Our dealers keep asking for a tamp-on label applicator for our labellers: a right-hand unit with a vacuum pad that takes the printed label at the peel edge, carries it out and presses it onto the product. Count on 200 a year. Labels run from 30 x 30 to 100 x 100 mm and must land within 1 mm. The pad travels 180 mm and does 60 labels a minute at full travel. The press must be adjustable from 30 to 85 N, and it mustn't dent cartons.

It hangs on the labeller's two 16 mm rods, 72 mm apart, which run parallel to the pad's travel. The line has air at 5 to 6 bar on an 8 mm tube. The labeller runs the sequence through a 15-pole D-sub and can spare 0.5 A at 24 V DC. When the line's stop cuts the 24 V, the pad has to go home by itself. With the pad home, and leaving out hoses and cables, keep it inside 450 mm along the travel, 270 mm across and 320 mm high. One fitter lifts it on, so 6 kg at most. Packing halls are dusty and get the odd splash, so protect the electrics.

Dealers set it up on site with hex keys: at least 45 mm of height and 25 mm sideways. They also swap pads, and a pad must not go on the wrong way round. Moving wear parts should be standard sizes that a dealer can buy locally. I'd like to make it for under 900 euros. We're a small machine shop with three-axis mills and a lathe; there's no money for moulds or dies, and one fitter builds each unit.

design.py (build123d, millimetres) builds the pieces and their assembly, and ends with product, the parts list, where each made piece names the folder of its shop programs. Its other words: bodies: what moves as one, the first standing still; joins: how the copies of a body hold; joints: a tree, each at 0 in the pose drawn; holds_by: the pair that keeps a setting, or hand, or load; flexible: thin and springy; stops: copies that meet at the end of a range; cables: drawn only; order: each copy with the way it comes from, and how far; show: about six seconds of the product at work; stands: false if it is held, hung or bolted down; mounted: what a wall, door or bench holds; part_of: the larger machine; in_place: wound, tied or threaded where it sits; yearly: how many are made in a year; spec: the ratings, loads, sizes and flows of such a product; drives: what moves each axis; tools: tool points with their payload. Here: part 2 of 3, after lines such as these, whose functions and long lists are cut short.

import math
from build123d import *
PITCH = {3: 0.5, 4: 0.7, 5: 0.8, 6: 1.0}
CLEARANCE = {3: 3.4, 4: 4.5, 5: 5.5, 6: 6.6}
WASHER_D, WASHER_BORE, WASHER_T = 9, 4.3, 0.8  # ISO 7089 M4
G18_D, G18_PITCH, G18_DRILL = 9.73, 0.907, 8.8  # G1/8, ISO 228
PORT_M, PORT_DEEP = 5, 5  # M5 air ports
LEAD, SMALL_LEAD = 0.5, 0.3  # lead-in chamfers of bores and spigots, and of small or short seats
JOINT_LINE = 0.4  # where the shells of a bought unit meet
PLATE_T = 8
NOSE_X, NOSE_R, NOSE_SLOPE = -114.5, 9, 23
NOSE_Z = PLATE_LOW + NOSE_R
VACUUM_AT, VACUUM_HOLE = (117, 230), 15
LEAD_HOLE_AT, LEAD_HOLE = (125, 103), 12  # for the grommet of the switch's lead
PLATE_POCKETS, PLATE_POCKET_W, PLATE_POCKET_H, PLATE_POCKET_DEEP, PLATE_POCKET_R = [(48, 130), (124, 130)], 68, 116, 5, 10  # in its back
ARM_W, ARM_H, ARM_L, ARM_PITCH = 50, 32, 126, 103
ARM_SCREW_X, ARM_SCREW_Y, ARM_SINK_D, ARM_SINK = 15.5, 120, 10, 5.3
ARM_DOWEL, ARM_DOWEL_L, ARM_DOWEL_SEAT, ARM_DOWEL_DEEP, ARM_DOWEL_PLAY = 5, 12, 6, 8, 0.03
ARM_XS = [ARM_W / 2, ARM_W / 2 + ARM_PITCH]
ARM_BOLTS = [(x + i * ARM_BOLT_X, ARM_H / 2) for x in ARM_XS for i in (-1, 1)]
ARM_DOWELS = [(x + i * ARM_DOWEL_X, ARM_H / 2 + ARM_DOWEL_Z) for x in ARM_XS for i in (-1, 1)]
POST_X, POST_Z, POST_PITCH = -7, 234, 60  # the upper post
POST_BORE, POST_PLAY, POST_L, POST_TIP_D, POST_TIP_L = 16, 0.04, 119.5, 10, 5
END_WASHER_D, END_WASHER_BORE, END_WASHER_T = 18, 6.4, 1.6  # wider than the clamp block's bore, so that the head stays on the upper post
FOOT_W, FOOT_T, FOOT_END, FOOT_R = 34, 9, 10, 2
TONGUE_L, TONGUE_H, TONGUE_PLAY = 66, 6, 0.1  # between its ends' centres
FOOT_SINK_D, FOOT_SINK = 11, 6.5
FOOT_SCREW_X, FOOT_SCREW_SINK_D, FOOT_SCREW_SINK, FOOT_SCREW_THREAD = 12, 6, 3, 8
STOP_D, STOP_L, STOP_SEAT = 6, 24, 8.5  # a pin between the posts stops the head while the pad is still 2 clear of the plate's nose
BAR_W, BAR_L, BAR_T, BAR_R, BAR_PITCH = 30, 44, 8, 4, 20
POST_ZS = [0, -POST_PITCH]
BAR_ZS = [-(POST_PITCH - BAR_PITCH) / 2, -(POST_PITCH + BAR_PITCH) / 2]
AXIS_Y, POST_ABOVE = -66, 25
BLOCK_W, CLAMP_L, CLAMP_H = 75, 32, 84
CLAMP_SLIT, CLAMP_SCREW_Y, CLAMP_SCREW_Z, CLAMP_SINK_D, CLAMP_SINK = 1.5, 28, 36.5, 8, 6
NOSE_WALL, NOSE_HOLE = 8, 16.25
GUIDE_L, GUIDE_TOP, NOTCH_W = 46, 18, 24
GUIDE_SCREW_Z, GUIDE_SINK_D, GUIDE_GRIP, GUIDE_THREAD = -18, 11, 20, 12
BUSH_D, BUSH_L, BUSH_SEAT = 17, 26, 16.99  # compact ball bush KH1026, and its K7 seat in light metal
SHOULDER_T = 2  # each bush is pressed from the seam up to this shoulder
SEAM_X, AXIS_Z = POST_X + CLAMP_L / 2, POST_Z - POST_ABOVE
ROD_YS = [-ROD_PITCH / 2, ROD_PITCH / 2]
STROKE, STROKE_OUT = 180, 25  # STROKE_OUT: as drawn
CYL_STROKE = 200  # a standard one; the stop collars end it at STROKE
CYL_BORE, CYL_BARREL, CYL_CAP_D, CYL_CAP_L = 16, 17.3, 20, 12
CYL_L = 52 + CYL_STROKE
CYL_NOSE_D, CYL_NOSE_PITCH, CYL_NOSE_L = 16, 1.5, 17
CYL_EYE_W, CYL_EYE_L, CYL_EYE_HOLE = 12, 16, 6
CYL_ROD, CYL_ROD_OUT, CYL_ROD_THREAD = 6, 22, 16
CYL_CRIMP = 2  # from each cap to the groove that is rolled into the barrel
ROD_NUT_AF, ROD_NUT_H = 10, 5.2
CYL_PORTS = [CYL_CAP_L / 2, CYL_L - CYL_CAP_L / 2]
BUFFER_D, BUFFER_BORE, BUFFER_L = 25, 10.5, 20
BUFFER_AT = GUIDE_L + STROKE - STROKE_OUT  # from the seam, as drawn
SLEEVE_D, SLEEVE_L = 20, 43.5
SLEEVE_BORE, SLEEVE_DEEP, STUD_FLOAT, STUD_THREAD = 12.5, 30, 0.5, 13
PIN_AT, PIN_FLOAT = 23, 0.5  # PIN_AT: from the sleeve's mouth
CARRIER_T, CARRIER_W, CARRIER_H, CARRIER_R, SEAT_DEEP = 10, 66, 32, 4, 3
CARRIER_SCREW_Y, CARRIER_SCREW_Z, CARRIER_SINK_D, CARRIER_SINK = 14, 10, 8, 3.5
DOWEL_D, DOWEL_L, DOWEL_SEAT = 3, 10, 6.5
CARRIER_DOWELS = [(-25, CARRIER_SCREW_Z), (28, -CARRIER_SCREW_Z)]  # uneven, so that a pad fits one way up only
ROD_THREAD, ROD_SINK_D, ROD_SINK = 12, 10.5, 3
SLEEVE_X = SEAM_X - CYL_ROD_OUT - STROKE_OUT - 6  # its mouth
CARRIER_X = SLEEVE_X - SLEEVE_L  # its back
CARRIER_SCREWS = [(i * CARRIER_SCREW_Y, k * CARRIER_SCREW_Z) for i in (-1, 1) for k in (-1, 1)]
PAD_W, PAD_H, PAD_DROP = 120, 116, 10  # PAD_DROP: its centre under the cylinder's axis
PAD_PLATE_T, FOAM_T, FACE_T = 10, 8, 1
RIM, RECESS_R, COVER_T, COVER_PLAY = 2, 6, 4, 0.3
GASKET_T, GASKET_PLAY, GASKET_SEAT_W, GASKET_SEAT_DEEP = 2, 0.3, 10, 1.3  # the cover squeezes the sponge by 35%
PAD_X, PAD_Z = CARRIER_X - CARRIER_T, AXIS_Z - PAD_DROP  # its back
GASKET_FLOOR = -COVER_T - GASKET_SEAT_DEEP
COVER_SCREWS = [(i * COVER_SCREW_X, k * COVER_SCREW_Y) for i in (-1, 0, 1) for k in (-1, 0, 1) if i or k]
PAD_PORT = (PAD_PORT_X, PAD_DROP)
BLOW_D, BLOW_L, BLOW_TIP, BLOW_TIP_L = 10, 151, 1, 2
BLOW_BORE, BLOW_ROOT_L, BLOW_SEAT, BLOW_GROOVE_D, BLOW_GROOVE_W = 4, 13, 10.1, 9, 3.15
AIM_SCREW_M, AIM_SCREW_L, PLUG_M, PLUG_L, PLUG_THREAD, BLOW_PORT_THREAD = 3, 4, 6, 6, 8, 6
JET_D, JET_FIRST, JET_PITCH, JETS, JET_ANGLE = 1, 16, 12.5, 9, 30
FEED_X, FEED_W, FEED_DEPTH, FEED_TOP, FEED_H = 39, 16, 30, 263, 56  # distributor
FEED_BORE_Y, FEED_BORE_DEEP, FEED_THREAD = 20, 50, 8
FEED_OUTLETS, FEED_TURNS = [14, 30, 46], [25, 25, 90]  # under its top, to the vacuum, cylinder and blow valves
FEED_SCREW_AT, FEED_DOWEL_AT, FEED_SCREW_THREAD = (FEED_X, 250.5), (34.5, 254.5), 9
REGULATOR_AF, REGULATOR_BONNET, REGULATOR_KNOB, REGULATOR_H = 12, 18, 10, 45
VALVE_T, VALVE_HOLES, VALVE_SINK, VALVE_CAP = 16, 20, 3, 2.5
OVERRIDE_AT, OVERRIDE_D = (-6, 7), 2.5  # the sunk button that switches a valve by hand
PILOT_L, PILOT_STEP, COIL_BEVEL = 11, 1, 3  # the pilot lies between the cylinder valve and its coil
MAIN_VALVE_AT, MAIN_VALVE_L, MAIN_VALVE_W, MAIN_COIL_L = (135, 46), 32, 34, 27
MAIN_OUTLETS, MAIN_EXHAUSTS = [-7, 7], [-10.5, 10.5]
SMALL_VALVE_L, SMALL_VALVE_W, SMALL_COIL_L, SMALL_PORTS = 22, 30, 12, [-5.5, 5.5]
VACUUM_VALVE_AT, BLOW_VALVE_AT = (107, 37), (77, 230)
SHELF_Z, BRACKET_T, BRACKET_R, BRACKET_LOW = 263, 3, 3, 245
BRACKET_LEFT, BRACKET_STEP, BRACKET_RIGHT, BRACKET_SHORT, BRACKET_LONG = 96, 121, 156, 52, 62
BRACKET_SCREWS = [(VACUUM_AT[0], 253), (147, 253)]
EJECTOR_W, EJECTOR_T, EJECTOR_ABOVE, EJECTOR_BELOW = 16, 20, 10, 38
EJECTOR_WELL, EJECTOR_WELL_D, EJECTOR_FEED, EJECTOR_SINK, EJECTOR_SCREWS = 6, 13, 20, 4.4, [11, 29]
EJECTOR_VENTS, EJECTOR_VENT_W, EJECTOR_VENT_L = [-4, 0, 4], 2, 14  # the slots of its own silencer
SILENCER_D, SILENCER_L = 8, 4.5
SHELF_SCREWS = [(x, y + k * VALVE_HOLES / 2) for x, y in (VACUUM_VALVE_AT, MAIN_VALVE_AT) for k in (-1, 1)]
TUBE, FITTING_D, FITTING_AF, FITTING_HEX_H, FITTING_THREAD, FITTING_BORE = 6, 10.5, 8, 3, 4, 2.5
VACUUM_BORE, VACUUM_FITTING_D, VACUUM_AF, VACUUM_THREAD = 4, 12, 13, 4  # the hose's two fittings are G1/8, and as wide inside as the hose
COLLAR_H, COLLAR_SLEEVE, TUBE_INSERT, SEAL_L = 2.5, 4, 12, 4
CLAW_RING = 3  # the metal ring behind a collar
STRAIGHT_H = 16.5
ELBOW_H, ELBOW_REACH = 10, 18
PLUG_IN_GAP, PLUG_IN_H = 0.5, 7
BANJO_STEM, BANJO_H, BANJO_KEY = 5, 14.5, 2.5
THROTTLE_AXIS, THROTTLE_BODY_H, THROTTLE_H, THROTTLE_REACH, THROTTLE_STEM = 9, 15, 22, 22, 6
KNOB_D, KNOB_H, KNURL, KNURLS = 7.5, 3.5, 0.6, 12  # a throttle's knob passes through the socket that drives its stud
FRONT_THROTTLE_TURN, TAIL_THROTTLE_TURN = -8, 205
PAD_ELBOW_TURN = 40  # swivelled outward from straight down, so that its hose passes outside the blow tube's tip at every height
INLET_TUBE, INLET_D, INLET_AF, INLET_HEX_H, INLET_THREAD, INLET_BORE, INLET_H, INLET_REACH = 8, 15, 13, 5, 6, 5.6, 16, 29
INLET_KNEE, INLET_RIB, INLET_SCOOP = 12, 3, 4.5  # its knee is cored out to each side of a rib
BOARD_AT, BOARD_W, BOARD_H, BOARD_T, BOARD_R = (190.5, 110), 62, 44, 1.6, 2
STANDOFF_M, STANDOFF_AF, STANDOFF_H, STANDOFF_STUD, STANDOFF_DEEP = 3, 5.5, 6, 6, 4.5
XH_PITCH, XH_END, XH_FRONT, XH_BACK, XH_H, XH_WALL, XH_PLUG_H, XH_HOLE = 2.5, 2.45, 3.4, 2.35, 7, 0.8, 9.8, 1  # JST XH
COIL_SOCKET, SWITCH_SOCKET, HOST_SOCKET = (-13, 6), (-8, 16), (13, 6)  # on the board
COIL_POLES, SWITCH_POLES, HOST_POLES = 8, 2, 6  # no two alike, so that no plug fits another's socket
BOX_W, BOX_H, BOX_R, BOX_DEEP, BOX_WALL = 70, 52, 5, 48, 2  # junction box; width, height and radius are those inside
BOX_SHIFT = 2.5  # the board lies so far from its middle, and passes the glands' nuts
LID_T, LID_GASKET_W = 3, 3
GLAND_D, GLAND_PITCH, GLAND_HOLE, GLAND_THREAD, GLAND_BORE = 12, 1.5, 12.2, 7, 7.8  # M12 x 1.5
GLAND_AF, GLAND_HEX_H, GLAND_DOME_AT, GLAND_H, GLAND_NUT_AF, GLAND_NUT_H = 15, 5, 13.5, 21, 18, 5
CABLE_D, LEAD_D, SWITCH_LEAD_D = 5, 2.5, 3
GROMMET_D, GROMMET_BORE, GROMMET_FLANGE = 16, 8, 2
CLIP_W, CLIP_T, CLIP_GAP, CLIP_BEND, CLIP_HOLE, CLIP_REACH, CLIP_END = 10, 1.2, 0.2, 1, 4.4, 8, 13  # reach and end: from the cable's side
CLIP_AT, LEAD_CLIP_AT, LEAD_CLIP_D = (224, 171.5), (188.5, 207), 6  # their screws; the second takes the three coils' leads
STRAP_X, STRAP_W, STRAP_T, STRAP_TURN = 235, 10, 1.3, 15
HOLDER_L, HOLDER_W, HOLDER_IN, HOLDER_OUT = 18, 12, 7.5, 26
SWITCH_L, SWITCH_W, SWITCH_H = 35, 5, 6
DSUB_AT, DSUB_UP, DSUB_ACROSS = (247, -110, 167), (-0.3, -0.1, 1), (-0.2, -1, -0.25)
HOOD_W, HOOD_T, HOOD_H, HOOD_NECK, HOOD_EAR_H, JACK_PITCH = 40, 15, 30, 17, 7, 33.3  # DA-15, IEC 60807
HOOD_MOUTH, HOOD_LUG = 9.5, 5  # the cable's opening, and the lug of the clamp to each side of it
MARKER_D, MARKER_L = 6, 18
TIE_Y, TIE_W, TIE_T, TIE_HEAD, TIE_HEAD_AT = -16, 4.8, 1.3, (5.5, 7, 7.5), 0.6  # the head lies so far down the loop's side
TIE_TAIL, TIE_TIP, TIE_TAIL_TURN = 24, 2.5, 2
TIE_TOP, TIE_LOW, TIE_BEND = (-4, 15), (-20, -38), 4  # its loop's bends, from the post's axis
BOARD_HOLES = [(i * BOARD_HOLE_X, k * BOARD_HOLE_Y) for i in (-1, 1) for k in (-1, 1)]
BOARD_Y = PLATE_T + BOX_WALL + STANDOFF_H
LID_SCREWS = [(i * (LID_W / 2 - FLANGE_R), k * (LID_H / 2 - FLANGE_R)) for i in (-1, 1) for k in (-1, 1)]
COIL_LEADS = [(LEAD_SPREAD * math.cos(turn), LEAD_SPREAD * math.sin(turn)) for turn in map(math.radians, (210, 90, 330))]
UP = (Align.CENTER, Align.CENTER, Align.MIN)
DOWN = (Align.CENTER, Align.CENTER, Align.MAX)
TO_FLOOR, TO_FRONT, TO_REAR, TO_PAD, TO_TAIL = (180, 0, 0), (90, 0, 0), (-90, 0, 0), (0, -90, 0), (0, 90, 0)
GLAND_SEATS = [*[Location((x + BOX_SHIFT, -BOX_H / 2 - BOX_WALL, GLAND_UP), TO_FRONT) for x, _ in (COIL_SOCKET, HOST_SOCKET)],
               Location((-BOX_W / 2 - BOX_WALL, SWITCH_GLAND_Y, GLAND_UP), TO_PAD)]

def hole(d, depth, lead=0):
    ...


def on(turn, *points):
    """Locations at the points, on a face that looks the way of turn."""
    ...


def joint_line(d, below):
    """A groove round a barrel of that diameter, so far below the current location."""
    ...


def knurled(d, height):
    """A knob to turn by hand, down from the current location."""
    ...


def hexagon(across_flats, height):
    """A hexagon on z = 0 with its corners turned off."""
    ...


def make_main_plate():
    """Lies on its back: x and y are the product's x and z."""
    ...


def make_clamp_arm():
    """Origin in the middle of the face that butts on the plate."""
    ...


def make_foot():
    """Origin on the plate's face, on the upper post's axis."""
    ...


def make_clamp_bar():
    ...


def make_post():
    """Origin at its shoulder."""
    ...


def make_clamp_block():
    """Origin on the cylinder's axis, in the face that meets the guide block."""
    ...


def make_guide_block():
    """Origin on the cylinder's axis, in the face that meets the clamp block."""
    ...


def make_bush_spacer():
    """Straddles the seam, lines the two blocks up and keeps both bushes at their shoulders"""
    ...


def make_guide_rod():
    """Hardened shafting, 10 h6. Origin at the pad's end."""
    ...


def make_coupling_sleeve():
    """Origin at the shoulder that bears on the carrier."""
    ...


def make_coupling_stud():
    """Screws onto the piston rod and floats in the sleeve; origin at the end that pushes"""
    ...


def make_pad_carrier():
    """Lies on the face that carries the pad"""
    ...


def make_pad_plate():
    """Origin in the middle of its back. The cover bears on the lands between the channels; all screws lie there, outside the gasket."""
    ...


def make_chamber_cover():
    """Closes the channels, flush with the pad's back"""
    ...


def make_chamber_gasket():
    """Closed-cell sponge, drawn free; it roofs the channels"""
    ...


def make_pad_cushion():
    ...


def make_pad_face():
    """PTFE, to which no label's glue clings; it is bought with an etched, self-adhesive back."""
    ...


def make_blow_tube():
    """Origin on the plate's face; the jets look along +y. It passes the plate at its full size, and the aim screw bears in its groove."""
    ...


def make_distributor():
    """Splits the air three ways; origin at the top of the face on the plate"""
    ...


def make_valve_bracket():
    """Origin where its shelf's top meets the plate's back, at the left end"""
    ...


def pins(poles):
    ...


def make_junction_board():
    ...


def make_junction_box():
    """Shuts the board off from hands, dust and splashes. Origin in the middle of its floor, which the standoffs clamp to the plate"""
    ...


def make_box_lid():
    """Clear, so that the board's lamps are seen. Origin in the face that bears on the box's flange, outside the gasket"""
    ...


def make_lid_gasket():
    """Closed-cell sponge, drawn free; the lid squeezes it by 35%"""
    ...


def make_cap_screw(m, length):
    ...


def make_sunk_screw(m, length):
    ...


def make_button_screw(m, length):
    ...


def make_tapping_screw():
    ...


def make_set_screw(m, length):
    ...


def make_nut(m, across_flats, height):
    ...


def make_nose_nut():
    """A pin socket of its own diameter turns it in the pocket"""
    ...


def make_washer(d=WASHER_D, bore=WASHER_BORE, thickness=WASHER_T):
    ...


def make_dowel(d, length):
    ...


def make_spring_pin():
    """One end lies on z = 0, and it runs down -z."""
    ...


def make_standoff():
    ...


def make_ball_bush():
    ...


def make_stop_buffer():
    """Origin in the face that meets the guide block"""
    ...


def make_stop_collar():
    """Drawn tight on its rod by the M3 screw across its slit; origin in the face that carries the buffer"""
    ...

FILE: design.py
def make_cylinder_body():
    """Origin at the shoulder behind the nose; the rod points to +z, the ports look along +x."""
    with BuildPart() as body:
        with Locations(*[(0, 0, -z) for z in CYL_PORTS]):
            Cylinder(CYL_CAP_D / 2, CYL_CAP_L)
        chamfer(body.edges().filter_by(GeomType.CIRCLE), LEAD)
        Cylinder(CYL_BARREL / 2, CYL_L, align=DOWN)
        for below in (CYL_CAP_L + CYL_CRIMP, CYL_L - CYL_CAP_L - CYL_CRIMP):
            joint_line(CYL_BARREL, below)
        Cylinder(CYL_NOSE_D / 2, CYL_NOSE_L, align=UP)
        with Locations((0, 0, -CYL_L)):
            Cylinder(CYL_NOSE_D / 2, CYL_EYE_L, align=DOWN)
        ends = body.edges().filter_by(GeomType.CIRCLE).group_by(Axis.Z)
        chamfer(ends[0] + ends[-1], 1)
        with Locations(*[(0, i * CYL_EYE_W, -CYL_L) for i in (-1, 1)]):
            Box(CYL_NOSE_D, CYL_EYE_W, CYL_EYE_L, align=DOWN, mode=Mode.SUBTRACT)  # the eye's flats
        with on(TO_FRONT, (0, 0, -CYL_L - CYL_EYE_L / 2)):
            Hole(CYL_EYE_HOLE / 2)
        with Locations((0, 0, -CYL_CAP_L)):
            hole(CYL_BORE, CYL_L - 2 * CYL_CAP_L)
        with Locations((0, 0, -CYL_CAP_L / 3)):
            hole(CYL_ROD + 2, CYL_L - 2 * CYL_CAP_L / 3)  # air ways through the caps
        with Locations((0, 0, CYL_NOSE_L)):
            hole(CYL_ROD + 0.1, CYL_NOSE_L + CYL_CAP_L)
        with on(TO_TAIL, *[(CYL_CAP_D / 2, 0, -z) for z in CYL_PORTS]):
            hole(PORT_M, PORT_DEEP)
            hole(FITTING_BORE, CYL_CAP_D / 2)
    return body.part


def make_cylinder_rod():
    """Modelled fully in, with the body's origin."""
    low = CYL_CAP_L - CYL_L
    with BuildPart() as rod:
        with Locations((0, 0, low)):
            Cylinder(CYL_BORE / 2 - 0.05, CYL_L - 2 * CYL_CAP_L - CYL_STROKE, align=UP)  # piston with its magnet and cushion spigots
            Cylinder(CYL_ROD / 2, CYL_ROD_OUT + CYL_ROD_THREAD - low, align=UP)
        chamfer(rod.edges().group_by(Axis.Z)[-1], 0.6)
        with Locations(*[(i * (CYL_ROD - 1), 0, CYL_ROD_OUT - 0.5) for i in (-1, 1)]):
            Box(CYL_ROD - 1, CYL_ROD, 4, align=DOWN, mode=Mode.SUBTRACT)  # spanner flats
    return rod.part


# ---- Bought: air gear. A fitting's origin is its seat, with the thread toward -z; an elbow's tube comes from +x

def make_collar(tube=TUBE, d=FITTING_D):
    """The release collar of a push-in fitting; origin at its outer face."""
    with BuildPart() as collar:
        Cylinder(d / 2, COLLAR_H - 0.5, align=DOWN)
        chamfer(collar.edges().group_by(Axis.Z)[-1], 0.4)
        Cylinder(tube / 2 + 1, COLLAR_H + COLLAR_SLEEVE, align=DOWN)
        Hole(tube / 2 + 0.1)
    return collar.part


def tube_mouth(tube):
    """Room for the collar's sleeve, and for the tube with the seal round its end, from the collar's face at the current location."""
    hole(tube + 2, COLLAR_H + COLLAR_SLEEVE)
    hole(tube + 0.2, TUBE_INSERT - SEAL_L)
    hole(tube, TUBE_INSERT)


def make_straight_fitting(d=FITTING_D, thread=PORT_M, thread_l=FITTING_THREAD, bore=FITTING_BORE):
    with BuildPart() as fitting:
        Cylinder(d / 2, STRAIGHT_H - COLLAR_H, align=UP)
        Cylinder(thread / 2, thread_l, align=DOWN)
        rims = fitting.edges().filter_by(GeomType.CIRCLE).group_by(Axis.Z)
        chamfer(rims[0] + rims[-1], LEAD)
        with Locations((0, 0, STRAIGHT_H)):
            tube_mouth(TUBE)
        with BuildSketch():
            RegularPolygon(bore / 2, 6, major_radius=False)  # it is driven by a key through its bore
        extrude(amount=STRAIGHT_H, both=True, mode=Mode.SUBTRACT)
    return fitting.part


def make_vacuum_fitting():
    return make_straight_fitting(VACUUM_FITTING_D, G18_D, VACUUM_THREAD, VACUUM_BORE)


def make_elbow_stud(thread=PORT_M, thread_l=FITTING_THREAD, across_flats=FITTING_AF, hex_h=FITTING_HEX_H, bore=FITTING_BORE):
    with BuildPart() as stud:
        Cylinder(thread / 2, thread_l, align=DOWN)
        chamfer(stud.edges().group_by(Axis.Z)[0], LEAD)
        add(hexagon(across_flats, hex_h))
        Cylinder(bore / 2 + 1, hex_h + 3, align=UP)  # the body swivels on this
        Hole(bore / 2)
    return stud.part


def make_elbow_body(d=FITTING_D, tube=TUBE, height=ELBOW_H, reach=ELBOW_REACH, hex_h=FITTING_HEX_H, bore=FITTING_BORE):
    with BuildPart(mode=Mode.PRIVATE) as body:
        with Locations((0, 0, hex_h)):
            Cylinder(d / 2 - 0.5, height - hex_h, align=UP)
        with on(TO_TAIL, (0, 0, height)):
            Cylinder(d / 2, reach - COLLAR_H, align=UP)
            Sphere(d / 2)
        with Locations((0, 0, hex_h + 3)):
            hole(bore + 2, 3)
        with Locations((0, 0, height + bore / 2)):
            hole(bore, height)
        with on(TO_TAIL, (reach, 0, height)):
            tube_mouth(tube)
            hole(bore - 0.2, reach)
            joint_line(d, COLLAR_H + CLAW_RING)
    return body.part


def make_pad_elbow_stud():
    return make_elbow_stud(G18_D, VACUUM_THREAD, VACUUM_AF, bore=VACUUM_BORE)


def make_pad_elbow_body():
    return make_elbow_body(bore=VACUUM_BORE)


def make_plug_in_elbow():
    """Its stem goes into a straight fitting as a tube does; origin at that fitting's collar."""
    with BuildPart() as elbow:
        add(make_elbow_body(height=PLUG_IN_H, hex_h=PLUG_IN_GAP))
        with Locations((0, 0, -TUBE_INSERT)):
            Cylinder(TUBE / 2, TUBE_INSERT + PLUG_IN_H / 2, align=UP)
        with Locations((0, 0, PLUG_IN_H)):
            hole(FITTING_BORE, TUBE_INSERT + PLUG_IN_H)
    return elbow.part


def make_banjo_stud():
    """The hollow screw of an elbow that stands too close to its neighbours for a spanner; a key drives it from above."""
    with BuildPart() as stud:
        Cylinder(PORT_M / 2, FITTING_THREAD, align=DOWN)
        chamfer(stud.edges().group_by(Axis.Z)[0], LEAD)
        Cylinder(FITTING_AF / 2, FITTING_HEX_H, align=UP)
        Cylinder(BANJO_STEM / 2, BANJO_H, align=UP)
        with BuildSketch(Plane.XY.offset(BANJO_H)):
            RegularPolygon(BANJO_KEY / 2, 6, major_radius=False)
        extrude(amount=-2, mode=Mode.SUBTRACT)
        with Locations((0, 0, ELBOW_H + FITTING_BORE / 2 + 0.2)):
            hole(FITTING_BORE, BANJO_H + FITTING_THREAD)
        with on(TO_TAIL, (0, 0, ELBOW_H)):
            Hole(FITTING_BORE / 2 - 0.1)
    return stud.part


def make_banjo_body():
    with BuildPart() as body:
        add(make_elbow_body())
        Hole(BANJO_STEM / 2)
    return body.part


def make_inlet_stud():
    return make_elbow_stud(G18_D, INLET_THREAD, INLET_AF, INLET_HEX_H, INLET_BORE)


def make_inlet_body():
    with BuildPart() as body:
        add(make_elbow_body(INLET_D, INLET_TUBE, INLET_H, INLET_REACH, INLET_HEX_H, INLET_BORE))
        with Locations(*[(INLET_KNEE, k * (INLET_RIB + INLET_D) / 2, INLET_H + INLET_SCOOP) for k in (-1, 1)]):
            Box(2 * INLET_D, INLET_D, INLET_D, align=(Align.MAX, Align.CENTER, Align.MIN), mode=Mode.SUBTRACT)
    return body.part


def make_throttle_stud():
    with BuildPart() as stud:
        Cylinder(PORT_M / 2, FITTING_THREAD, align=DOWN)
        chamfer(stud.edges().group_by(Axis.Z)[0], LEAD)
        Cylinder(FITTING_AF / 2, FITTING_HEX_H, align=UP)
        Cylinder(THROTTLE_STEM / 2, THROTTLE_H, align=UP)  # with the needle's screw in its end
        with Locations((0, 0, THROTTLE_BODY_H)):
            add(hexagon(FITTING_AF, FITTING_HEX_H))  # a socket drives it from above
        with Locations((0, 0, THROTTLE_H)):
            knurled(KNOB_D, KNOB_H)
        with Locations((0, 0, THROTTLE_AXIS + FITTING_BORE)):
            hole(FITTING_BORE, THROTTLE_H)
        with on(TO_TAIL, (0, 0, THROTTLE_AXIS)):
            Hole(FITTING_BORE / 2 - 0.2)
    return stud.part


def make_throttle_body():
    with BuildPart() as body:
        with Locations((0, 0, FITTING_HEX_H)):
            Cylinder(FITTING_D / 2 + 0.25, THROTTLE_BODY_H - FITTING_HEX_H, align=UP)
        with on(TO_TAIL, (0, 0, THROTTLE_AXIS)):
            Cylinder(FITTING_D / 2, THROTTLE_REACH - COLLAR_H, align=UP)
        Hole(THROTTLE_STEM / 2)
        with on(TO_TAIL, (THROTTLE_REACH, 0, THROTTLE_AXIS)):
            tube_mouth(TUBE)
            hole(FITTING_BORE, THROTTLE_REACH)
            joint_line(FITTING_D, COLLAR_H + CLAW_RING)
    return body.part


def make_regulator_stud():
    """A hollow screw like a throttle's, under a bonnet with piston and spring, a knurled lock nut and the setting knob"""
    with BuildPart() as stud:
        add(make_throttle_stud())
        with Locations((0, 0, THROTTLE_BODY_H)):
            add(hexagon(REGULATOR_AF, 2 * FITTING_HEX_H))
            Cylinder(REGULATOR_AF / 2 - 0.5, REGULATOR_BONNET, align=UP)
        with Locations((0, 0, THROTTLE_BODY_H + REGULATOR_BONNET + KNOB_H)):
            knurled(REGULATOR_KNOB, KNOB_H)
        with Locations((0, 0, REGULATOR_H)):
            Cylinder(PORT_M / 2, REGULATOR_H - THROTTLE_H, align=DOWN)
            Cylinder(REGULATOR_KNOB / 2, REGULATOR_KNOB / 2, align=DOWN)
        chamfer(stud.edges().group_by(Axis.Z)[-1], LEAD)
    return stud.part


def make_silencer():
    """A flat sintered cap in a hexagon"""
    with BuildPart() as silencer:
        Cylinder(SILENCER_D / 2 - 0.5, SILENCER_L, align=UP)
        fillet(silencer.edges().group_by(Axis.Z)[-1], 1)
        add(hexagon(SILENCER_D, FITTING_HEX_H))
        Cylinder(PORT_M / 2, FITTING_THREAD, align=DOWN)
        with Locations((0, 0, FITTING_HEX_H)):
            hole(FITTING_BORE, FITTING_HEX_H + FITTING_THREAD)
    return silencer.part


def valve_body(length, width, front_ports, rear_ports):
    """Lies on its mounting face, with the spool along x."""
    with BuildPart() as body:
        Box(length, width, VALVE_T, align=UP)
        chamfer(body.edges().filter_by(Axis.X), 0.8)
        with Locations(*[(i * (length / 2 - VALVE_CAP), 0, VALVE_T / 2) for i in (-1, 1)]):  # the joint lines of its end caps
            Box(JOINT_LINE, width, VALVE_T, mode=Mode.SUBTRACT)
            Box(JOINT_LINE, width - 4 * JOINT_LINE, VALVE_T - 4 * JOINT_LINE)
        with Locations((*OVERRIDE_AT, VALVE_T)):
            hole(OVERRIDE_D, OVERRIDE_D / 2)
        with Locations(*[(0, k * VALVE_HOLES / 2, VALVE_T) for k in (-1, 1)]):
            hole(6, VALVE_SINK)
            hole(CLEARANCE[3], VALVE_T)
        with Locations(*[Location((x, -width / 2, VALVE_T / 2), TO_FRONT) for x in front_ports], *[Location((x, width / 2, VALVE_T / 2), TO_REAR) for x in rear_ports]):
            hole(PORT_M, PORT_DEEP)
    return body.part


def valve_coil(start, length, width):
    """From x = start outward; its lead leaves the rear face."""
    side = math.copysign(1, start)
    with BuildPart() as coil:
        with Locations((start + side * length / 2, 0, 0)):
            Box(length, width, VALVE_T, align=UP)
        chamfer(coil.edges().filter_by(Axis.Y), 0.8)
        with on(TO_REAR, (start + side * length / 2, width / 2, VALVE_T / 2)):
            Cylinder(LEAD_D, 2, align=UP)
        with on(TO_REAR, (start + side * length / 2, width / 2 + 2, VALVE_T / 2)):
            hole(LEAD_D + 0.2, 4)
    return coil.part


def make_cylinder_valve():
    return valve_body(MAIN_VALVE_L, MAIN_VALVE_W, MAIN_OUTLETS, [0, *MAIN_EXHAUSTS])


def make_cylinder_valve_coil():
    width = MAIN_VALVE_W - 2
    with BuildPart() as coil:
        add(valve_coil(MAIN_VALVE_L / 2, MAIN_COIL_L, width))
        with Locations((MAIN_VALVE_L / 2, 0, VALVE_T)):
            Box(PILOT_L, width, PILOT_STEP, align=(Align.MIN, Align.CENTER, Align.MAX), mode=Mode.SUBTRACT)
        with on((0, 0, 45), (MAIN_VALVE_L / 2 + MAIN_COIL_L, width / 2, 0)):
            Box(COIL_BEVEL * math.sqrt(2), COIL_BEVEL * math.sqrt(2), VALVE_T, align=UP, mode=Mode.SUBTRACT)
    return coil.part


def make_small_valve():
    return valve_body(SMALL_VALVE_L, SMALL_VALVE_W, [], SMALL_PORTS)


def make_small_valve_coil():
    return valve_coil(-SMALL_VALVE_L / 2, SMALL_COIL_L, SMALL_VALVE_W - 8)


def make_ejector():
    """Origin on the plate's back, on the axis of its vacuum port"""
    with BuildPart() as ejector:
        with Locations((0, 0, EJECTOR_ABOVE)):
            Box(EJECTOR_W, EJECTOR_T, EJECTOR_ABOVE + EJECTOR_BELOW, align=(Align.CENTER, Align.MIN, Align.MAX))
        chamfer(ejector.edges().filter_by(Axis.Z), 0.8)
        with on(TO_FRONT, (0, 0, 0)):
            hole(EJECTOR_WELL_D, EJECTOR_WELL)
            hole(G18_D, EJECTOR_WELL + PORT_DEEP)
        with on(TO_REAR, (0, EJECTOR_T, -EJECTOR_FEED)):
            hole(PORT_M, PORT_DEEP)
        with Locations(*[(x, EJECTOR_T / 2, -EJECTOR_BELOW) for x in EJECTOR_VENTS]):
            Box(EJECTOR_VENT_W, EJECTOR_VENT_L, EJECTOR_VENT_W, align=UP, mode=Mode.SUBTRACT)
        with on(TO_REAR, *[(0, EJECTOR_T, -drop) for drop in EJECTOR_SCREWS]):
            hole(6, EJECTOR_SINK)
            hole(CLEARANCE[3], EJECTOR_T)
    return ejector.part


# ---- Bought: electrics

def band(bends, thickness):
    """A closed band drawn round circles (x, y, radius), which are listed anticlockwise."""
    turns = [math.atan2(y1 - y0, x1 - x0) - math.acos((r0 - r1) / math.hypot(x1 - x0, y1 - y0)) for (x0, y0, r0), (x1, y1, r1) in zip(bends, bends[1:] + bends[:1])]
    with BuildSketch(mode=Mode.PRIVATE) as loop:
        for grown, mode in ((thickness, Mode.ADD), (0, Mode.SUBTRACT)):
            rim = lambda k, turn: (bends[k][0] + (bends[k][2] + grown) * math.cos(turn), bends[k][1] + (bends[k][2] + grown) * math.sin(turn))
            with BuildLine():
                for k, turn in enumerate(turns):
                    before = turns[k - 1]
                    ThreePointArc(rim(k, before), rim(k, before + (turn - before) % math.tau / 2), rim(k, turn))
                    Line(rim(k, turn), rim((k + 1) % len(bends), turn))
            make_face(mode=mode)
    return loop.sketch


def make_switch_holder():
    """Sits on the barrel, whose axis is x, and hangs toward -z."""
    with BuildPart() as holder:
        with Locations((-STRAP_W / 2, 0, -HOLDER_IN)):
            Box(HOLDER_L, HOLDER_W, HOLDER_OUT - HOLDER_IN, align=(Align.MIN, Align.CENTER, Align.MAX))
        fillet(holder.edges().filter_by(Axis.X).group_by(Axis.Z)[0], STRAP_T)
        Cylinder(CYL_BARREL / 2, STRAP_W, rotation=TO_TAIL, mode=Mode.SUBTRACT)
        with Locations((STRAP_W / 2, 0, 0)):
            Box(HOLDER_L, HOLDER_W, CYL_CAP_D / 2 + 0.5, align=(Align.MIN, Align.CENTER, Align.MAX), mode=Mode.SUBTRACT)  # clears the cylinder's cap
        with Locations((0, 0, -CYL_BARREL / 2 - STRAP_T)):
            Box(STRAP_W, SWITCH_W, SWITCH_H, align=DOWN, mode=Mode.SUBTRACT)  # the switch's groove
    return holder.part


def make_switch_strap():
    """Drawn tight round barrel and holder; with the holder's origin."""
    corner = HOLDER_W / 2 - STRAP_T
    with BuildPart() as strap:
        with BuildSketch(Plane.YZ):
            add(band([(0, 0, CYL_BARREL / 2), (-corner, STRAP_T - HOLDER_OUT, STRAP_T), (corner, STRAP_T - HOLDER_OUT, STRAP_T)], STRAP_T))
        extrude(amount=STRAP_W / 2, both=True)
    return strap.part


def make_home_switch():
    """With the holder's origin."""
    middle = -CYL_BARREL / 2 - STRAP_T - SWITCH_H / 2
    with BuildPart() as switch:
        with Locations((STRAP_W / 2, 0, middle)):
            Box(SWITCH_L, SWITCH_W, SWITCH_H, align=(Align.MAX, Align.CENTER, Align.CENTER))
        chamfer(switch.edges().filter_by(Axis.X), 0.6)
        with on(TO_PAD, (STRAP_W / 2 - SWITCH_L, 0, middle)):
            hole(SWITCH_LEAD_D + 0.2, 3)
    return switch.part


def make_socket(poles):
    """Stands on the board; origin in the middle of its row of pins"""
    long, wide = (poles - 1) * XH_PITCH + 2 * XH_END, XH_FRONT + XH_BACK
    with BuildPart() as socket:
        with Locations((0, (XH_BACK - XH_FRONT) / 2, 0)):
            Box(long, wide, XH_H, align=UP)
        with Locations((0, (XH_BACK - XH_FRONT) / 2, XH_H)):
            Box(long - 2 * XH_WALL, wide - 2 * XH_WALL, XH_H - 2, align=DOWN, mode=Mode.SUBTRACT)
        with Locations((0, XH_BACK, XH_H)):
            Box(1.5, 2 * XH_WALL, XH_H - 3, align=DOWN, mode=Mode.SUBTRACT)  # keyway
        with Locations(*[(x, 0, 0) for x in pins(poles)]):
            Box(0.64, 0.64, BOARD_T + 1.8, align=DOWN)
    return socket.part


def make_plug(poles):
    """With its socket's origin"""
    long, wide = (poles - 1) * XH_PITCH + 2 * (XH_END - XH_WALL), XH_FRONT + XH_BACK - 2 * XH_WALL
    with BuildPart() as plug:
        with Locations((0, (XH_BACK - XH_FRONT) / 2, XH_PLUG_H)):
            Box(long, wide, XH_PLUG_H - 2, align=DOWN)
            Box(long + 2 * XH_WALL, wide + XH_WALL, 1, align=DOWN)  # finger grip
        with Locations((0, XH_BACK - XH_WALL, XH_H)):
            Box(1.3, XH_WALL, XH_H - 3, align=DOWN)  # key
        with Locations(*[(x, 0, XH_PLUG_H) for x in pins(poles)]):
            Box(1.8, 2.2, 2, align=DOWN, mode=Mode.SUBTRACT)
    return plug.part


def make_gland(d, holes=((0, 0),)):
    """Body, seal and dome nut, drawn tight on cables of that diameter; origin on the box's wall"""
    with BuildPart() as gland:
        Cylinder(GLAND_D / 2, GLAND_THREAD, align=DOWN)
        chamfer(gland.edges().group_by(Axis.Z)[0], LEAD)
        with Locations((0, 0, GLAND_H)):
            Cylinder(GLAND_AF / 2 - LEAD, GLAND_H, align=DOWN)
        fillet(gland.edges().group_by(Axis.Z)[-1], GLAND_AF / 5)
        add(hexagon(GLAND_AF, GLAND_HEX_H))
        with Locations((0, 0, GLAND_HEX_H + 1)):
            add(hexagon(GLAND_AF, GLAND_DOME_AT - GLAND_HEX_H - 1))
        with Locations((0, 0, GLAND_HEX_H)):
            hole(GLAND_BORE, GLAND_HEX_H + GLAND_THREAD)
        with Locations(*[(x, y, GLAND_H) for x, y in holes]):
            hole(d, GLAND_H)
    return gland.part


def make_cable_clip(d):
    """Origin on its screw's axis; the cable runs along y, on the side of -x"""
    loop, bend = d / 2 + CLIP_T / 2, CLIP_BEND + CLIP_T / 2  # to the middle of the band
    centre, leg = loop + CLIP_T / 2, 1.5 * CLIP_T + CLIP_GAP
    fall = math.asin((centre - leg - bend) / (loop + bend))
    cable, tip, angle = -d / 2 - CLIP_REACH, CLIP_END - CLIP_REACH, math.degrees(fall)
    heel = cable + (loop + bend) * math.cos(fall)
    with BuildPart() as clip:
        with BuildLine(Plane.XZ) as path:
            Line((tip, CLIP_T / 2), (cable, CLIP_T / 2))
            CenterArc((cable, centre), loop, -90, -270 - angle)
            CenterArc((heel, leg + bend), bend, 180 - angle, 90 + angle)
            Line((heel, leg), (tip, leg))
        with BuildSketch(Plane(origin=(tip, 0, CLIP_T / 2), x_dir=(0, 1, 0), z_dir=(-1, 0, 0))):
            Rectangle(CLIP_W, CLIP_T)
        sweep(path=path.line)
        Hole(CLIP_HOLE / 2)
        fillet(clip.edges().filter_by(Axis.Z).group_by(Axis.X)[-1], 0.4 * CLIP_W)
    return clip.part


def make_grommet():
    """Origin on the plate's face; its groove takes the pocket's floor"""
    floor = PLATE_T - PLATE_POCKET_DEEP
    with BuildPart() as grommet:
        with Locations((0, 0, GROMMET_FLANGE / 2), (0, 0, -floor - GROMMET_FLANGE / 2)):
            Cylinder(GROMMET_D / 2, GROMMET_FLANGE)
        fillet(grommet.edges().filter_by(GeomType.CIRCLE), 0.4 * GROMMET_FLANGE)
        Cylinder(LEAD_HOLE / 2, floor, align=DOWN)
        Hole(GROMMET_BORE / 2)
        fillet(grommet.edges().filter_by(GeomType.CIRCLE).filter_by(lambda rim: math.isclose(rim.radius, GROMMET_BORE / 2)), 0.2 * GROMMET_FLANGE)
    return grommet.part


def make_plug_hood():
    """Origin in the middle of the mating face's flange; the cable leaves toward +z."""
    shoulder = JACK_PITCH / 2 - 3
    with BuildPart() as hood:
        with BuildSketch(Plane.XZ) as side:
            Polygon((-HOOD_W / 2, 0), (HOOD_W / 2, 0), (HOOD_W / 2, HOOD_EAR_H), (shoulder, HOOD_EAR_H), (shoulder, HOOD_H - 8), (HOOD_NECK / 2, HOOD_H),
                    (-HOOD_NECK / 2, HOOD_H), (-shoulder, HOOD_H - 8), (-shoulder, HOOD_EAR_H), (-HOOD_W / 2, HOOD_EAR_H), align=None)
        extrude(amount=HOOD_T / 2, both=True)
        chamfer(hood.edges().filter_by(Plane.XZ), 1)
        with Locations(*[(0, k * HOOD_T / 2, z) for k in (-1, 1) for z in (11, 15, 19)]):
            Box(HOOD_NECK, 1, 1, mode=Mode.SUBTRACT)  # grip grooves
        with BuildSketch(Plane.XZ):  # the joint line of its two halves
            add(side.sketch)
            offset(amount=-JOINT_LINE, kind=Kind.INTERSECTION, mode=Mode.SUBTRACT)
        extrude(amount=JOINT_LINE / 2, both=True, mode=Mode.SUBTRACT)
        with Locations((0, 0, HOOD_H + 1.5)):
            Box(HOOD_NECK + HOOD_LUG / 2, HOOD_LUG, HOOD_LUG, align=DOWN)
            Cylinder(HOOD_T / 2 - 1.5, HOOD_LUG, align=DOWN)
            hole(HOOD_MOUTH, 3)
            hole(MARKER_D, 6)
        with GridLocations(JACK_PITCH, 0, 2, 1):  # jack screws, 4-40 UNC, with a waist and a slotted head
            Cylinder(1.4, 5, align=DOWN)
            Cylinder(2.5, HOOD_EAR_H + 3, align=UP)
            Cylinder(1.8, HOOD_H - 8, align=UP)
            with Locations((0, 0, HOOD_H - 8)):
                Cylinder(2.5, 7, align=DOWN)
                Box(0.8, 5, 1, align=DOWN, mode=Mode.SUBTRACT)
        with BuildSketch() as shell:
            Trapezoid(26.2, 9.2, 80)
            fillet(shell.vertices(), 2.5)
            offset(amount=-0.5, mode=Mode.SUBTRACT)
        extrude(amount=-6)
        with Locations(*[((k - 7) * 1.37, 1.42 if k % 2 else -1.42) for k in range(15)]):
            Cylinder(0.5, 5, align=DOWN)
    return hood.part


def make_marker_sleeve():
    """With the hood's origin."""
    with BuildPart() as sleeve:
        with Locations((0, 0, HOOD_H - 3)):
            Cylinder(MARKER_D / 2, MARKER_L + 3, align=UP)
        Hole(CABLE_D / 2)
    return sleeve.part


def make_cable_tie():
    """Hangs loosely on the upper post, whose axis is z."""
    run = Vector(TIE_TOP) - Vector(TIE_LOW)
    head = Vector(TIE_TOP) - run * TIE_HEAD_AT + Vector(-run.Y, run.X).normalized() * (TIE_BEND + TIE_T / 2)
    with BuildPart() as tie:
        with BuildSketch():
            add(band([(0, 0, (POST_BORE - POST_PLAY) / 2), (*TIE_TOP, TIE_BEND), (*TIE_LOW, TIE_BEND)], TIE_T))
        extrude(amount=TIE_W / 2, both=True)
        with BuildSketch(Plane(head, x_dir=(0, 0, 1), z_dir=Vector(1, 0).rotate(Axis.Z, TIE_TAIL_TURN))):
            Polygon((-TIE_W / 2, 0), (TIE_W / 2, 0), (TIE_TIP / 2, TIE_TAIL), (-TIE_TIP / 2, TIE_TAIL), align=None)
        extrude(amount=TIE_T / 2, both=True)
        with Locations(head):
            Box(*TIE_HEAD, rotation=(0, 0, -math.degrees(math.atan2(run.X, run.Y))))
    return tie.part


# ---- Places

def swivel(seat, turn):
    return seat * Rotation(0, 0, turn)


def mouth(elbow, reach, height):
    """The collar's face of an elbow or throttle, with z along its tube."""
    return elbow * Location((reach, 0, height), TO_TAIL)


PLATE = Location((0, PLATE_T, 0), TO_FRONT)
FOOT = Location((POST_X, 0, POST_Z))
HEAD = Location((SEAM_X, AXIS_Y, AXIS_Z))
CYLINDER = HEAD * Rotation(*TO_PAD)
CARRIER = Plane((PAD_X, AXIS_Y, AXIS_Z), x_dir=(0, 1, 0), z_dir=(1, 0, 0)).location
PAD = CARRIER * Pos(0, -PAD_DROP, 0)
BLOW = swivel(Location((NOSE_X, 0, NOSE_Z), TO_FRONT), -JET_ANGLE)
FEED = Location((FEED_X, PLATE_T, FEED_TOP))
MAIN_VALVE = Location((*MAIN_VALVE_AT, SHELF_Z))
VACUUM_VALVE = Location((*VACUUM_VALVE_AT, SHELF_Z))
BLOW_VALVE = Location((BLOW_VALVE_AT[0], PLATE_T, BLOW_VALVE_AT[1]), TO_REAR)
EJECTOR = Location((VACUUM_AT[0], PLATE_T, VACUUM_AT[1]))
BOARD = Location((BOARD_AT[0], BOARD_Y, BOARD_AT[1]), TO_REAR)
BOX = BOARD * Pos(-BOX_SHIFT, -BOX_SHIFT, PLATE_T - BOARD_Y)
LID = BOX * Pos(0, 0, BOX_DEEP)
COIL_GLAND, HOST_GLAND, SWITCH_GLAND = GLANDS = [BOX * seat for seat in GLAND_SEATS]
STRAP = Location((STRAP_X, AXIS_Y, AXIS_Z), (-STRAP_TURN, 0, 0))
CLIP, LEAD_CLIP = (swivel(Location((x, PLATE_T, z), TO_REAR), turn) for (x, z), turn in ((CLIP_AT, 90), (LEAD_CLIP_AT, 0)))
DSUB = Plane(DSUB_AT, x_dir=Vector(DSUB_UP).cross(Vector(DSUB_ACROSS)).cross(Vector(DSUB_UP)), z_dir=DSUB_UP).location

INLET = swivel(FEED * Pos(0, FEED_BORE_Y, 0), 180)
PAD_ELBOW = swivel(PAD * Pos(*PAD_PORT), -90 - PAD_ELBOW_TURN)
SUPPLY_THROTTLES = [Location((NOSE_X, BLOW_ROOT_L, NOSE_Z), TO_REAR), swivel(EJECTOR * Location((0, EJECTOR_T, -EJECTOR_FEED), TO_REAR), 90)]
THROTTLES = [swivel(HEAD * Pos(x, 0, CYL_CAP_D / 2), turn) for x, turn in zip(CYL_PORTS, (FRONT_THROTTLE_TURN, TAIL_THROTTLE_TURN))]
FEED_PORTS = [swivel(FEED * Location((0, FEED_DEPTH, -drop), TO_REAR), turn) for drop, turn in zip(FEED_OUTLETS, FEED_TURNS)]
VACUUM_PORTS = [VACUUM_VALVE * Location((x, SMALL_VALVE_W / 2, VALVE_T / 2), TO_REAR) for x in SMALL_PORTS]
REGULATOR, ELBOWS = FEED_PORTS[1], [FEED_PORTS[0], FEED_PORTS[2], swivel(VACUUM_PORTS[0], 90)]
STRAIGHTS = [*[MAIN_VALVE * Location((x, -MAIN_VALVE_W / 2, VALVE_T / 2), TO_FRONT) for x in MAIN_OUTLETS],
             *[BLOW_VALVE * Location((x, SMALL_VALVE_W / 2, VALVE_T / 2), TO_REAR) for x in SMALL_PORTS],
             MAIN_VALVE * Location((0, MAIN_VALVE_W / 2, VALVE_T / 2), TO_REAR), VACUUM_PORTS[1]]
PLUG_INS = [swivel(fitting * Pos(0, 0, STRAIGHT_H), 90) for fitting in STRAIGHTS[-2:]]
VACUUM_FITTING = EJECTOR * Location((0, EJECTOR_WELL, 0), TO_FRONT)
SILENCERS = [MAIN_VALVE * Location((x, MAIN_VALVE_W / 2, VALVE_T / 2), TO_REAR) for x in MAIN_EXHAUSTS]
VALVE_SCREWS = [*[BLOW_VALVE * Pos(0, k * VALVE_HOLES / 2, VALVE_T - VALVE_SINK) for k in (-1, 1)],
                *[EJECTOR * Location((0, EJECTOR_T - EJECTOR_SINK, -drop), TO_REAR) for drop in EJECTOR_SCREWS]]
WASHERS = [Location((FEED_SCREW_AT[0], 0, FEED_SCREW_AT[1]), TO_FRONT), *[clip * Pos(0, 0, 2 * CLIP_T + CLIP_GAP) for clip in (CLIP, LEAD_CLIP)]]
COILS, SWITCH, HOST = (BOARD * Pos(x, y, BOARD_T) for x, y in (COIL_SOCKET, SWITCH_SOCKET, HOST_SOCKET))

ELBOW_MOUTHS = [mouth(elbow, ELBOW_REACH, ELBOW_H) for elbow in ELBOWS]
STRAIGHT_MOUTHS = [fitting * Pos(0, 0, STRAIGHT_H) for fitting in STRAIGHTS]
PLUG_IN_MOUTHS = [mouth(elbow, ELBOW_REACH, PLUG_IN_H) for elbow in PLUG_INS]
VACUUM_MOUTH, REGULATOR_MOUTH = VACUUM_FITTING * Pos(0, 0, STRAIGHT_H), mouth(REGULATOR, THROTTLE_REACH, THROTTLE_AXIS)
THROTTLE_MOUTHS = [mouth(throttle, THROTTLE_REACH, THROTTLE_AXIS) for throttle in THROTTLES]
BLOW_MOUTH, EJECTOR_MOUTH = (mouth(throttle, THROTTLE_REACH, THROTTLE_AXIS) for throttle in SUPPLY_THROTTLES)
PAD_MOUTH, INLET_MOUTH = mouth(PAD_ELBOW, ELBOW_REACH, ELBOW_H), mouth(INLET, INLET_REACH, INLET_H)

if __name__ == "__main__":
    arm, post, spacer, rod, bush = make_clamp_arm(), make_post(), make_bush_spacer(), make_guide_rod(), make_ball_bush()
    collar, straight, elbow_stud, elbow_body = make_collar(), make_straight_fitting(), make_banjo_stud(), make_banjo_body()
    throttle_stud, throttle_body, silencer = make_throttle_stud(), make_throttle_body(), make_silencer()
    small_valve, small_coil, plug_in, gland_nut = make_small_valve(), make_small_valve_coil(), make_plug_in_elbow(), make_nut(GLAND_D, GLAND_NUT_AF, GLAND_NUT_H)
    washer, standoff, dowel, arm_dowel = make_washer(), make_standoff(), make_dowel(DOWEL_D, DOWEL_L), make_dowel(ARM_DOWEL, ARM_DOWEL_L)
    m3x5, m3x16, m3x20, m4x8, m4x16, m4x25 = (make_cap_screw(*size) for size in ((3, 5), (3, 16), (3, 20), (4, 8), (4, 16), (4, 25)))
    m5x25, m6x16, m6x20, m6x30 = (make_cap_screw(*size) for size in ((5, 25), (6, 16), (6, 20), (6, 30)))
    sunk_m3x8, button_m5x12, lid_screw = make_sunk_screw(3, 8), make_button_screw(5, 12), make_tapping_screw()
    stop_buffer, stop_collar = make_stop_buffer(), make_stop_collar()
    assembly = Compound(children=[
        PLATE * make_main_plate(),  # Main plate-1
        *[Location((x, 0, ARM_H / 2)) * arm for x in ARM_XS],  # Clamp arm
        *[Location((x, ARM_DOWEL_SEAT, z), TO_FRONT) * arm_dowel for x, z in ARM_DOWELS],  # Arm dowel

        *[Location((x, PLATE_T, z), TO_REAR) * m6x20 for x, z in ARM_BOLTS],  # Arm bolt
        *[Location((x + i * ARM_SCREW_X, -ARM_SCREW_Y, ARM_H - ARM_SINK)) * m5x25 for x in ARM_XS for i in (-1, 1)],  # Arm clamp screw
        FOOT * make_foot(),  # Foot-1
        *[FOOT * Location((0, -FOOT_T, z), TO_FRONT) * post for z in POST_ZS],  # Post
        *[FOOT * Location((0, TONGUE_H - FOOT_SINK, z), TO_REAR) * m6x16 for z in POST_ZS],  # Post screw
        FOOT * Location((0, -FOOT_T - POST_L, 0), TO_FRONT) * make_washer(END_WASHER_D, END_WASHER_BORE, END_WASHER_T),  # End washer-1
        FOOT * Location((0, -FOOT_T - POST_L - END_WASHER_T, 0), TO_FRONT) * make_cap_screw(6, 12),  # End screw-1
        FOOT * Location((0, STOP_SEAT - FOOT_T, -POST_PITCH / 2), TO_FRONT) * make_dowel(STOP_D, STOP_L),  # Stop pin-1
        FOOT * Location((FOOT_SCREW_X, -FOOT_T / 2, FOOT_END - FOOT_SCREW_SINK)) * make_cap_screw(3, 6),  # Foot screw-1
        FOOT * Location((0, PLATE_T, -POST_PITCH / 2), TO_REAR) * make_clamp_bar(),  # Clamp bar-1
        *[FOOT * Location((0, PLATE_T + BAR_T, z), TO_REAR) * m6x20 for z in BAR_ZS],  # Height screw
        Location((POST_X, TIE_Y, POST_Z), TO_FRONT) * make_cable_tie(),  # Cable tie-1
        HEAD * make_clamp_block(),  # Clamp block-1
        *[HEAD * Location((-CLAMP_SINK, i * CLAMP_SCREW_Y, CLAMP_SCREW_Z), TO_TAIL) * m4x25 for i in (-1, 1)],  # Block clamp screw
        HEAD * make_guide_block(),  # Guide block-1
        *[HEAD * Location((GUIDE_GRIP, y, GUIDE_SCREW_Z), TO_TAIL) * m6x30 for y in ROD_YS],  # Guide block screw
        *[HEAD * Location((SHOULDER_T + BUSH_L - CLAMP_L, y, 0), TO_TAIL) * spacer for y in ROD_YS],  # Bush spacer
        *[HEAD * Location((x, y, 0), TO_TAIL) * bush for x in (SHOULDER_T - CLAMP_L, GUIDE_L - SHOULDER_T - BUSH_L) for y in ROD_YS],  # Ball bush
        CYLINDER * make_cylinder_body(),  # Cylinder body-1
        CYLINDER * Pos(0, 0, STROKE_OUT) * make_cylinder_rod(),  # Cylinder rod-1
        CYLINDER * Pos(0, 0, NOSE_WALL) * make_nose_nut(),  # Nose nut-1
        *[place * throttle_stud for place in THROTTLES],  # Throttle stud
        *[place * throttle_body for place in THROTTLES],  # Throttle body
        *[place * collar for place in THROTTLE_MOUTHS],  # Throttle collar
        STRAP * make_switch_holder(),  # Switch holder-1
        STRAP * make_switch_strap(),  # Switch strap-1
        STRAP * make_home_switch(),  # Home switch-1
        Location((SLEEVE_X, AXIS_Y, AXIS_Z), TO_TAIL) * make_nut(CYL_ROD, ROD_NUT_AF, ROD_NUT_H),  # Rod nut-1
        Location((SLEEVE_X - SLEEVE_DEEP, AXIS_Y, AXIS_Z), TO_TAIL) * make_coupling_stud(),  # Coupling stud-1
        Location((CARRIER_X, AXIS_Y, AXIS_Z), TO_TAIL) * make_coupling_sleeve(),  # Coupling sleeve-1
        swivel(Location((SLEEVE_X - PIN_AT, AXIS_Y - SLEEVE_D / 2, AXIS_Z), TO_FRONT), 90) * make_spring_pin(),  # Coupling pin-1
        CARRIER * make_pad_carrier(),  # Pad carrier-1
        *[CARRIER * Pos(y, 0, CARRIER_T - SEAT_DEEP) * rod for y in ROD_YS],  # Guide rod
        *[CARRIER * Location((y, 0, ROD_SINK), TO_FLOOR) * button_m5x12 for y in ROD_YS],  # Rod screw
        *[HEAD * Location((BUFFER_AT, y, 0), TO_TAIL) * stop_buffer for y in ROD_YS],  # Stop buffer
        *[swivel(HEAD * Location((BUFFER_AT + BUFFER_L, y, 0), TO_TAIL), 90) * stop_collar for y in ROD_YS],  # Stop collar
        CARRIER * Rotation(*TO_FLOOR) * make_sunk_screw(6, 16),  # Sleeve screw-1
        *[CARRIER * Pos(x, y, DOWEL_SEAT - DOWEL_L) * dowel for x, y in CARRIER_DOWELS],  # Pad dowel
        *[CARRIER * Pos(x, y, CARRIER_T - CARRIER_SINK) * m4x16 for x, y in CARRIER_SCREWS],  # Pad screw
        PAD * make_pad_plate(),  # Pad plate-1
        PAD * Pos(0, 0, GASKET_FLOOR) * make_chamber_gasket(),  # Chamber gasket-1
        PAD * Pos(0, 0, -COVER_T) * make_chamber_cover(),  # Chamber cover-1
        *[PAD * Pos(x, y) * sunk_m3x8 for x, y in COVER_SCREWS],  # Cover screw
        PAD * Pos(0, 0, -PAD_PLATE_T - FOAM_T) * make_pad_cushion(),  # Pad cushion-1
        PAD * Pos(0, 0, -PAD_PLATE_T - FOAM_T - FACE_T) * make_pad_face(),  # Pad face-1
        PAD_ELBOW * make_pad_elbow_stud(),  # Pad elbow stud-1
        PAD_ELBOW * make_pad_elbow_body(),  # Pad elbow body-1
        PAD_MOUTH * collar,  # Pad elbow collar-1
        BLOW * make_blow_tube(),  # Blow tube-1
        BLOW * Pos(0, 0, BLOW_L) * make_set_screw(PLUG_M, PLUG_L),  # End plug-1
        Location((NOSE_X, PLATE_T / 2, NOSE_Z - BLOW_GROOVE_D / 2 - AIM_SCREW_L), TO_FLOOR) * make_set_screw(AIM_SCREW_M, AIM_SCREW_L),  # Aim screw-1
        *[place * throttle_stud for place in SUPPLY_THROTTLES],  # Supply throttle stud
        *[place * throttle_body for place in SUPPLY_THROTTLES],  # Supply throttle body
        *[place * collar for place in (BLOW_MOUTH, EJECTOR_MOUTH)],  # Supply throttle collar
        FEED * make_distributor(),  # Distributor-1
        Location((FEED_DOWEL_AT[0], PLATE_T + DOWEL_SEAT, FEED_DOWEL_AT[1]), TO_FRONT) * dowel,  # Distributor dowel-1
        WASHERS[0] * Pos(0, 0, WASHER_T) * m4x16,  # Distributor screw-1
        *[place * washer for place in WASHERS],  # Washer
        INLET * make_inlet_stud(),  # Inlet stud-1
        INLET * make_inlet_body(),  # Inlet body-1
        INLET_MOUTH * make_collar(INLET_TUBE, INLET_D - 1),  # Inlet collar-1
        REGULATOR * make_regulator_stud(),  # Regulator stud-1
        REGULATOR * throttle_body,  # Regulator body-1
        REGULATOR_MOUTH * collar,  # Regulator collar-1
        Location((BRACKET_LEFT, PLATE_T, SHELF_Z)) * make_valve_bracket(),  # Valve bracket-1
        *[Location((x, PLATE_T + BRACKET_T, z), TO_REAR) * m4x8 for x, z in BRACKET_SCREWS],  # Bracket screw
        MAIN_VALVE * make_cylinder_valve(),  # Cylinder valve-1
        MAIN_VALVE * make_cylinder_valve_coil(),  # Cylinder valve coil-1
        *[place * small_valve for place in (VACUUM_VALVE, BLOW_VALVE)],  # Small valve
        *[place * small_coil for place in (VACUUM_VALVE, BLOW_VALVE)],  # Small valve coil
        EJECTOR * make_ejector(),  # Ejector-1
        VACUUM_FITTING * make_vacuum_fitting(),  # Vacuum fitting-1
        VACUUM_MOUTH * collar,  # Vacuum collar-1
        *[Location((x, y, SHELF_Z + VALVE_T - VALVE_SINK)) * m3x16 for x, y in SHELF_SCREWS],  # Shelf screw
        *[place * m3x20 for place in VALVE_SCREWS],  # Valve screw
        *[place * silencer for place in SILENCERS],  # Silencer
        *[place * elbow_stud for place in ELBOWS],  # Elbow stud
        *[place * elbow_body for place in ELBOWS],  # Elbow body
        *[place * collar for place in ELBOW_MOUTHS],  # Elbow collar
        *[place * straight for place in STRAIGHTS],  # Straight fitting
        *[place * collar for place in STRAIGHT_MOUTHS],  # Straight collar
        *[place * plug_in for place in PLUG_INS],  # Plug-in elbow
        *[place * collar for place in PLUG_IN_MOUTHS],  # Plug-in collar
        BOX * make_junction_box(),  # Junction box-1
        COIL_GLAND * make_gland(LEAD_D, COIL_LEADS),  # Coil gland-1
        HOST_GLAND * make_gland(CABLE_D),  # Host gland-1
        SWITCH_GLAND * make_gland(SWITCH_LEAD_D),  # Switch gland-1
        *[place * Pos(0, 0, -BOX_WALL - GLAND_NUT_H) * gland_nut for place in GLANDS],  # Gland nut
        *[BOARD * Pos(x, y, -STANDOFF_H) * standoff for x, y in BOARD_HOLES],  # Standoff
        BOARD * make_junction_board(),  # Junction board-1
        *[BOARD * Pos(x, y, BOARD_T) * m3x5 for x, y in BOARD_HOLES],  # Board screw
        COILS * make_socket(COIL_POLES),  # Coil socket-1
        COILS * make_plug(COIL_POLES),  # Coil plug-1
        SWITCH * make_socket(SWITCH_POLES),  # Lead socket-1
        SWITCH * make_plug(SWITCH_POLES),  # Lead plug-1
        HOST * make_socket(HOST_POLES),  # Host socket-1
        HOST * make_plug(HOST_POLES),  # Host plug-1
        LID * Pos(0, 0, -(GASKET_SEAT_DEEP + GASKET_T) / 2) * make_lid_gasket(),  # Lid gasket-1
        LID * make_box_lid(),  # Box lid-1
        *[LID * Pos(x, y, LID_T) * lid_screw for x, y in LID_SCREWS],  # Lid screw
        CLIP * make_cable_clip(CABLE_D),  # Cable clip-1
        LEAD_CLIP * make_cable_clip(LEAD_CLIP_D),  # Lead clip-1
        *[place * Pos(0, 0, WASHER_T) * m4x8 for place in WASHERS[1:]],  # Clip screw
        Location((LEAD_HOLE_AT[0], 0, LEAD_HOLE_AT[1]), TO_FRONT) * make_grommet(),  # Grommet-1
        DSUB * make_plug_hood(),  # D-sub plug-1
        DSUB * make_marker_sleeve(),  # Marker sleeve-1
    ])


# ---- The product

def made(folder, material="aluminium 6061-T6", finish="aluminium"):
    return {"folder": folder, "material": material, "finish": finish}


def bought(name, material, finish, grams, *threads):
    return {"bought": name, "material": material, "finish": finish, "grams": grams, **({"threads": list(threads)} if threads else {})}


def standard(name):
    """Screws are of class A4-80."""
    return {"bought": name, "finish": "stainless steel"}


def thread(male, d, pitch, start, way, length):
    return {"male": male, "d": d, "pitch": pitch, "from": list(start), "to": [a + length * b for a, b in zip(start, way)]}


def port(start, way):
    return thread(False, PORT_M, PITCH[PORT_M], start, way, PORT_DEEP)


def copies(name, *numbers):
    return [f"{name}-{n}" for n in numbers]


def unit(name, n):
    """The three parts of an elbow or throttle."""
    return [f"{name} {part}-{n}" for part in ("stud", "body", "collar")]


def put(names, way, travel):
    return {"put": names, "from": way, "travel": travel}


def end(body, place, inside=0):
    """Where a tube or lead leaves a fitting or plug, and which way."""
    return body, (place * Pos(0, 0, -inside)).position, Plane(place).z_dir


def along(place, start, stop):
    """A straight run of a cable along a place's z."""
    return [("frame", (place * Pos(0, 0, z)).position, Plane(place).z_dir * math.copysign(1, stop - start)) for z in (start, stop)]


def clipped(clip, d, way, x=0, z=0):
    """Through a clip, with or against its y; x and z: from the loop's middle."""
    return along(clip * Location((x - d / 2 - CLIP_REACH, 0, z + CLIP_T + d / 2), TO_REAR), -way * CLIP_W / 2, way * CLIP_W / 2)


def line(d, finish, first, between, last):
    """A tube or lead from one end to the other; it passes a bare point on the way from its neighbour before to its neighbour after."""
    stops = [first, *[stop if isinstance(stop[1], Vector) else (stop[0], Vector(stop[1:]), None) for stop in between], last]
    ways = [first[2], *[b[2] or ((b[1] - a[1]).normalized() + (c[1] - b[1]).normalized()).normalized() for a, b, c in zip(stops, stops[1:], stops[2:])], -last[2]]
    return {"d": d, "finish": finish, "through": [[body, [round(v, 2) for v in point], [round(v, 3) for v in way]] for (body, point, _), way in zip(stops, ways)]}
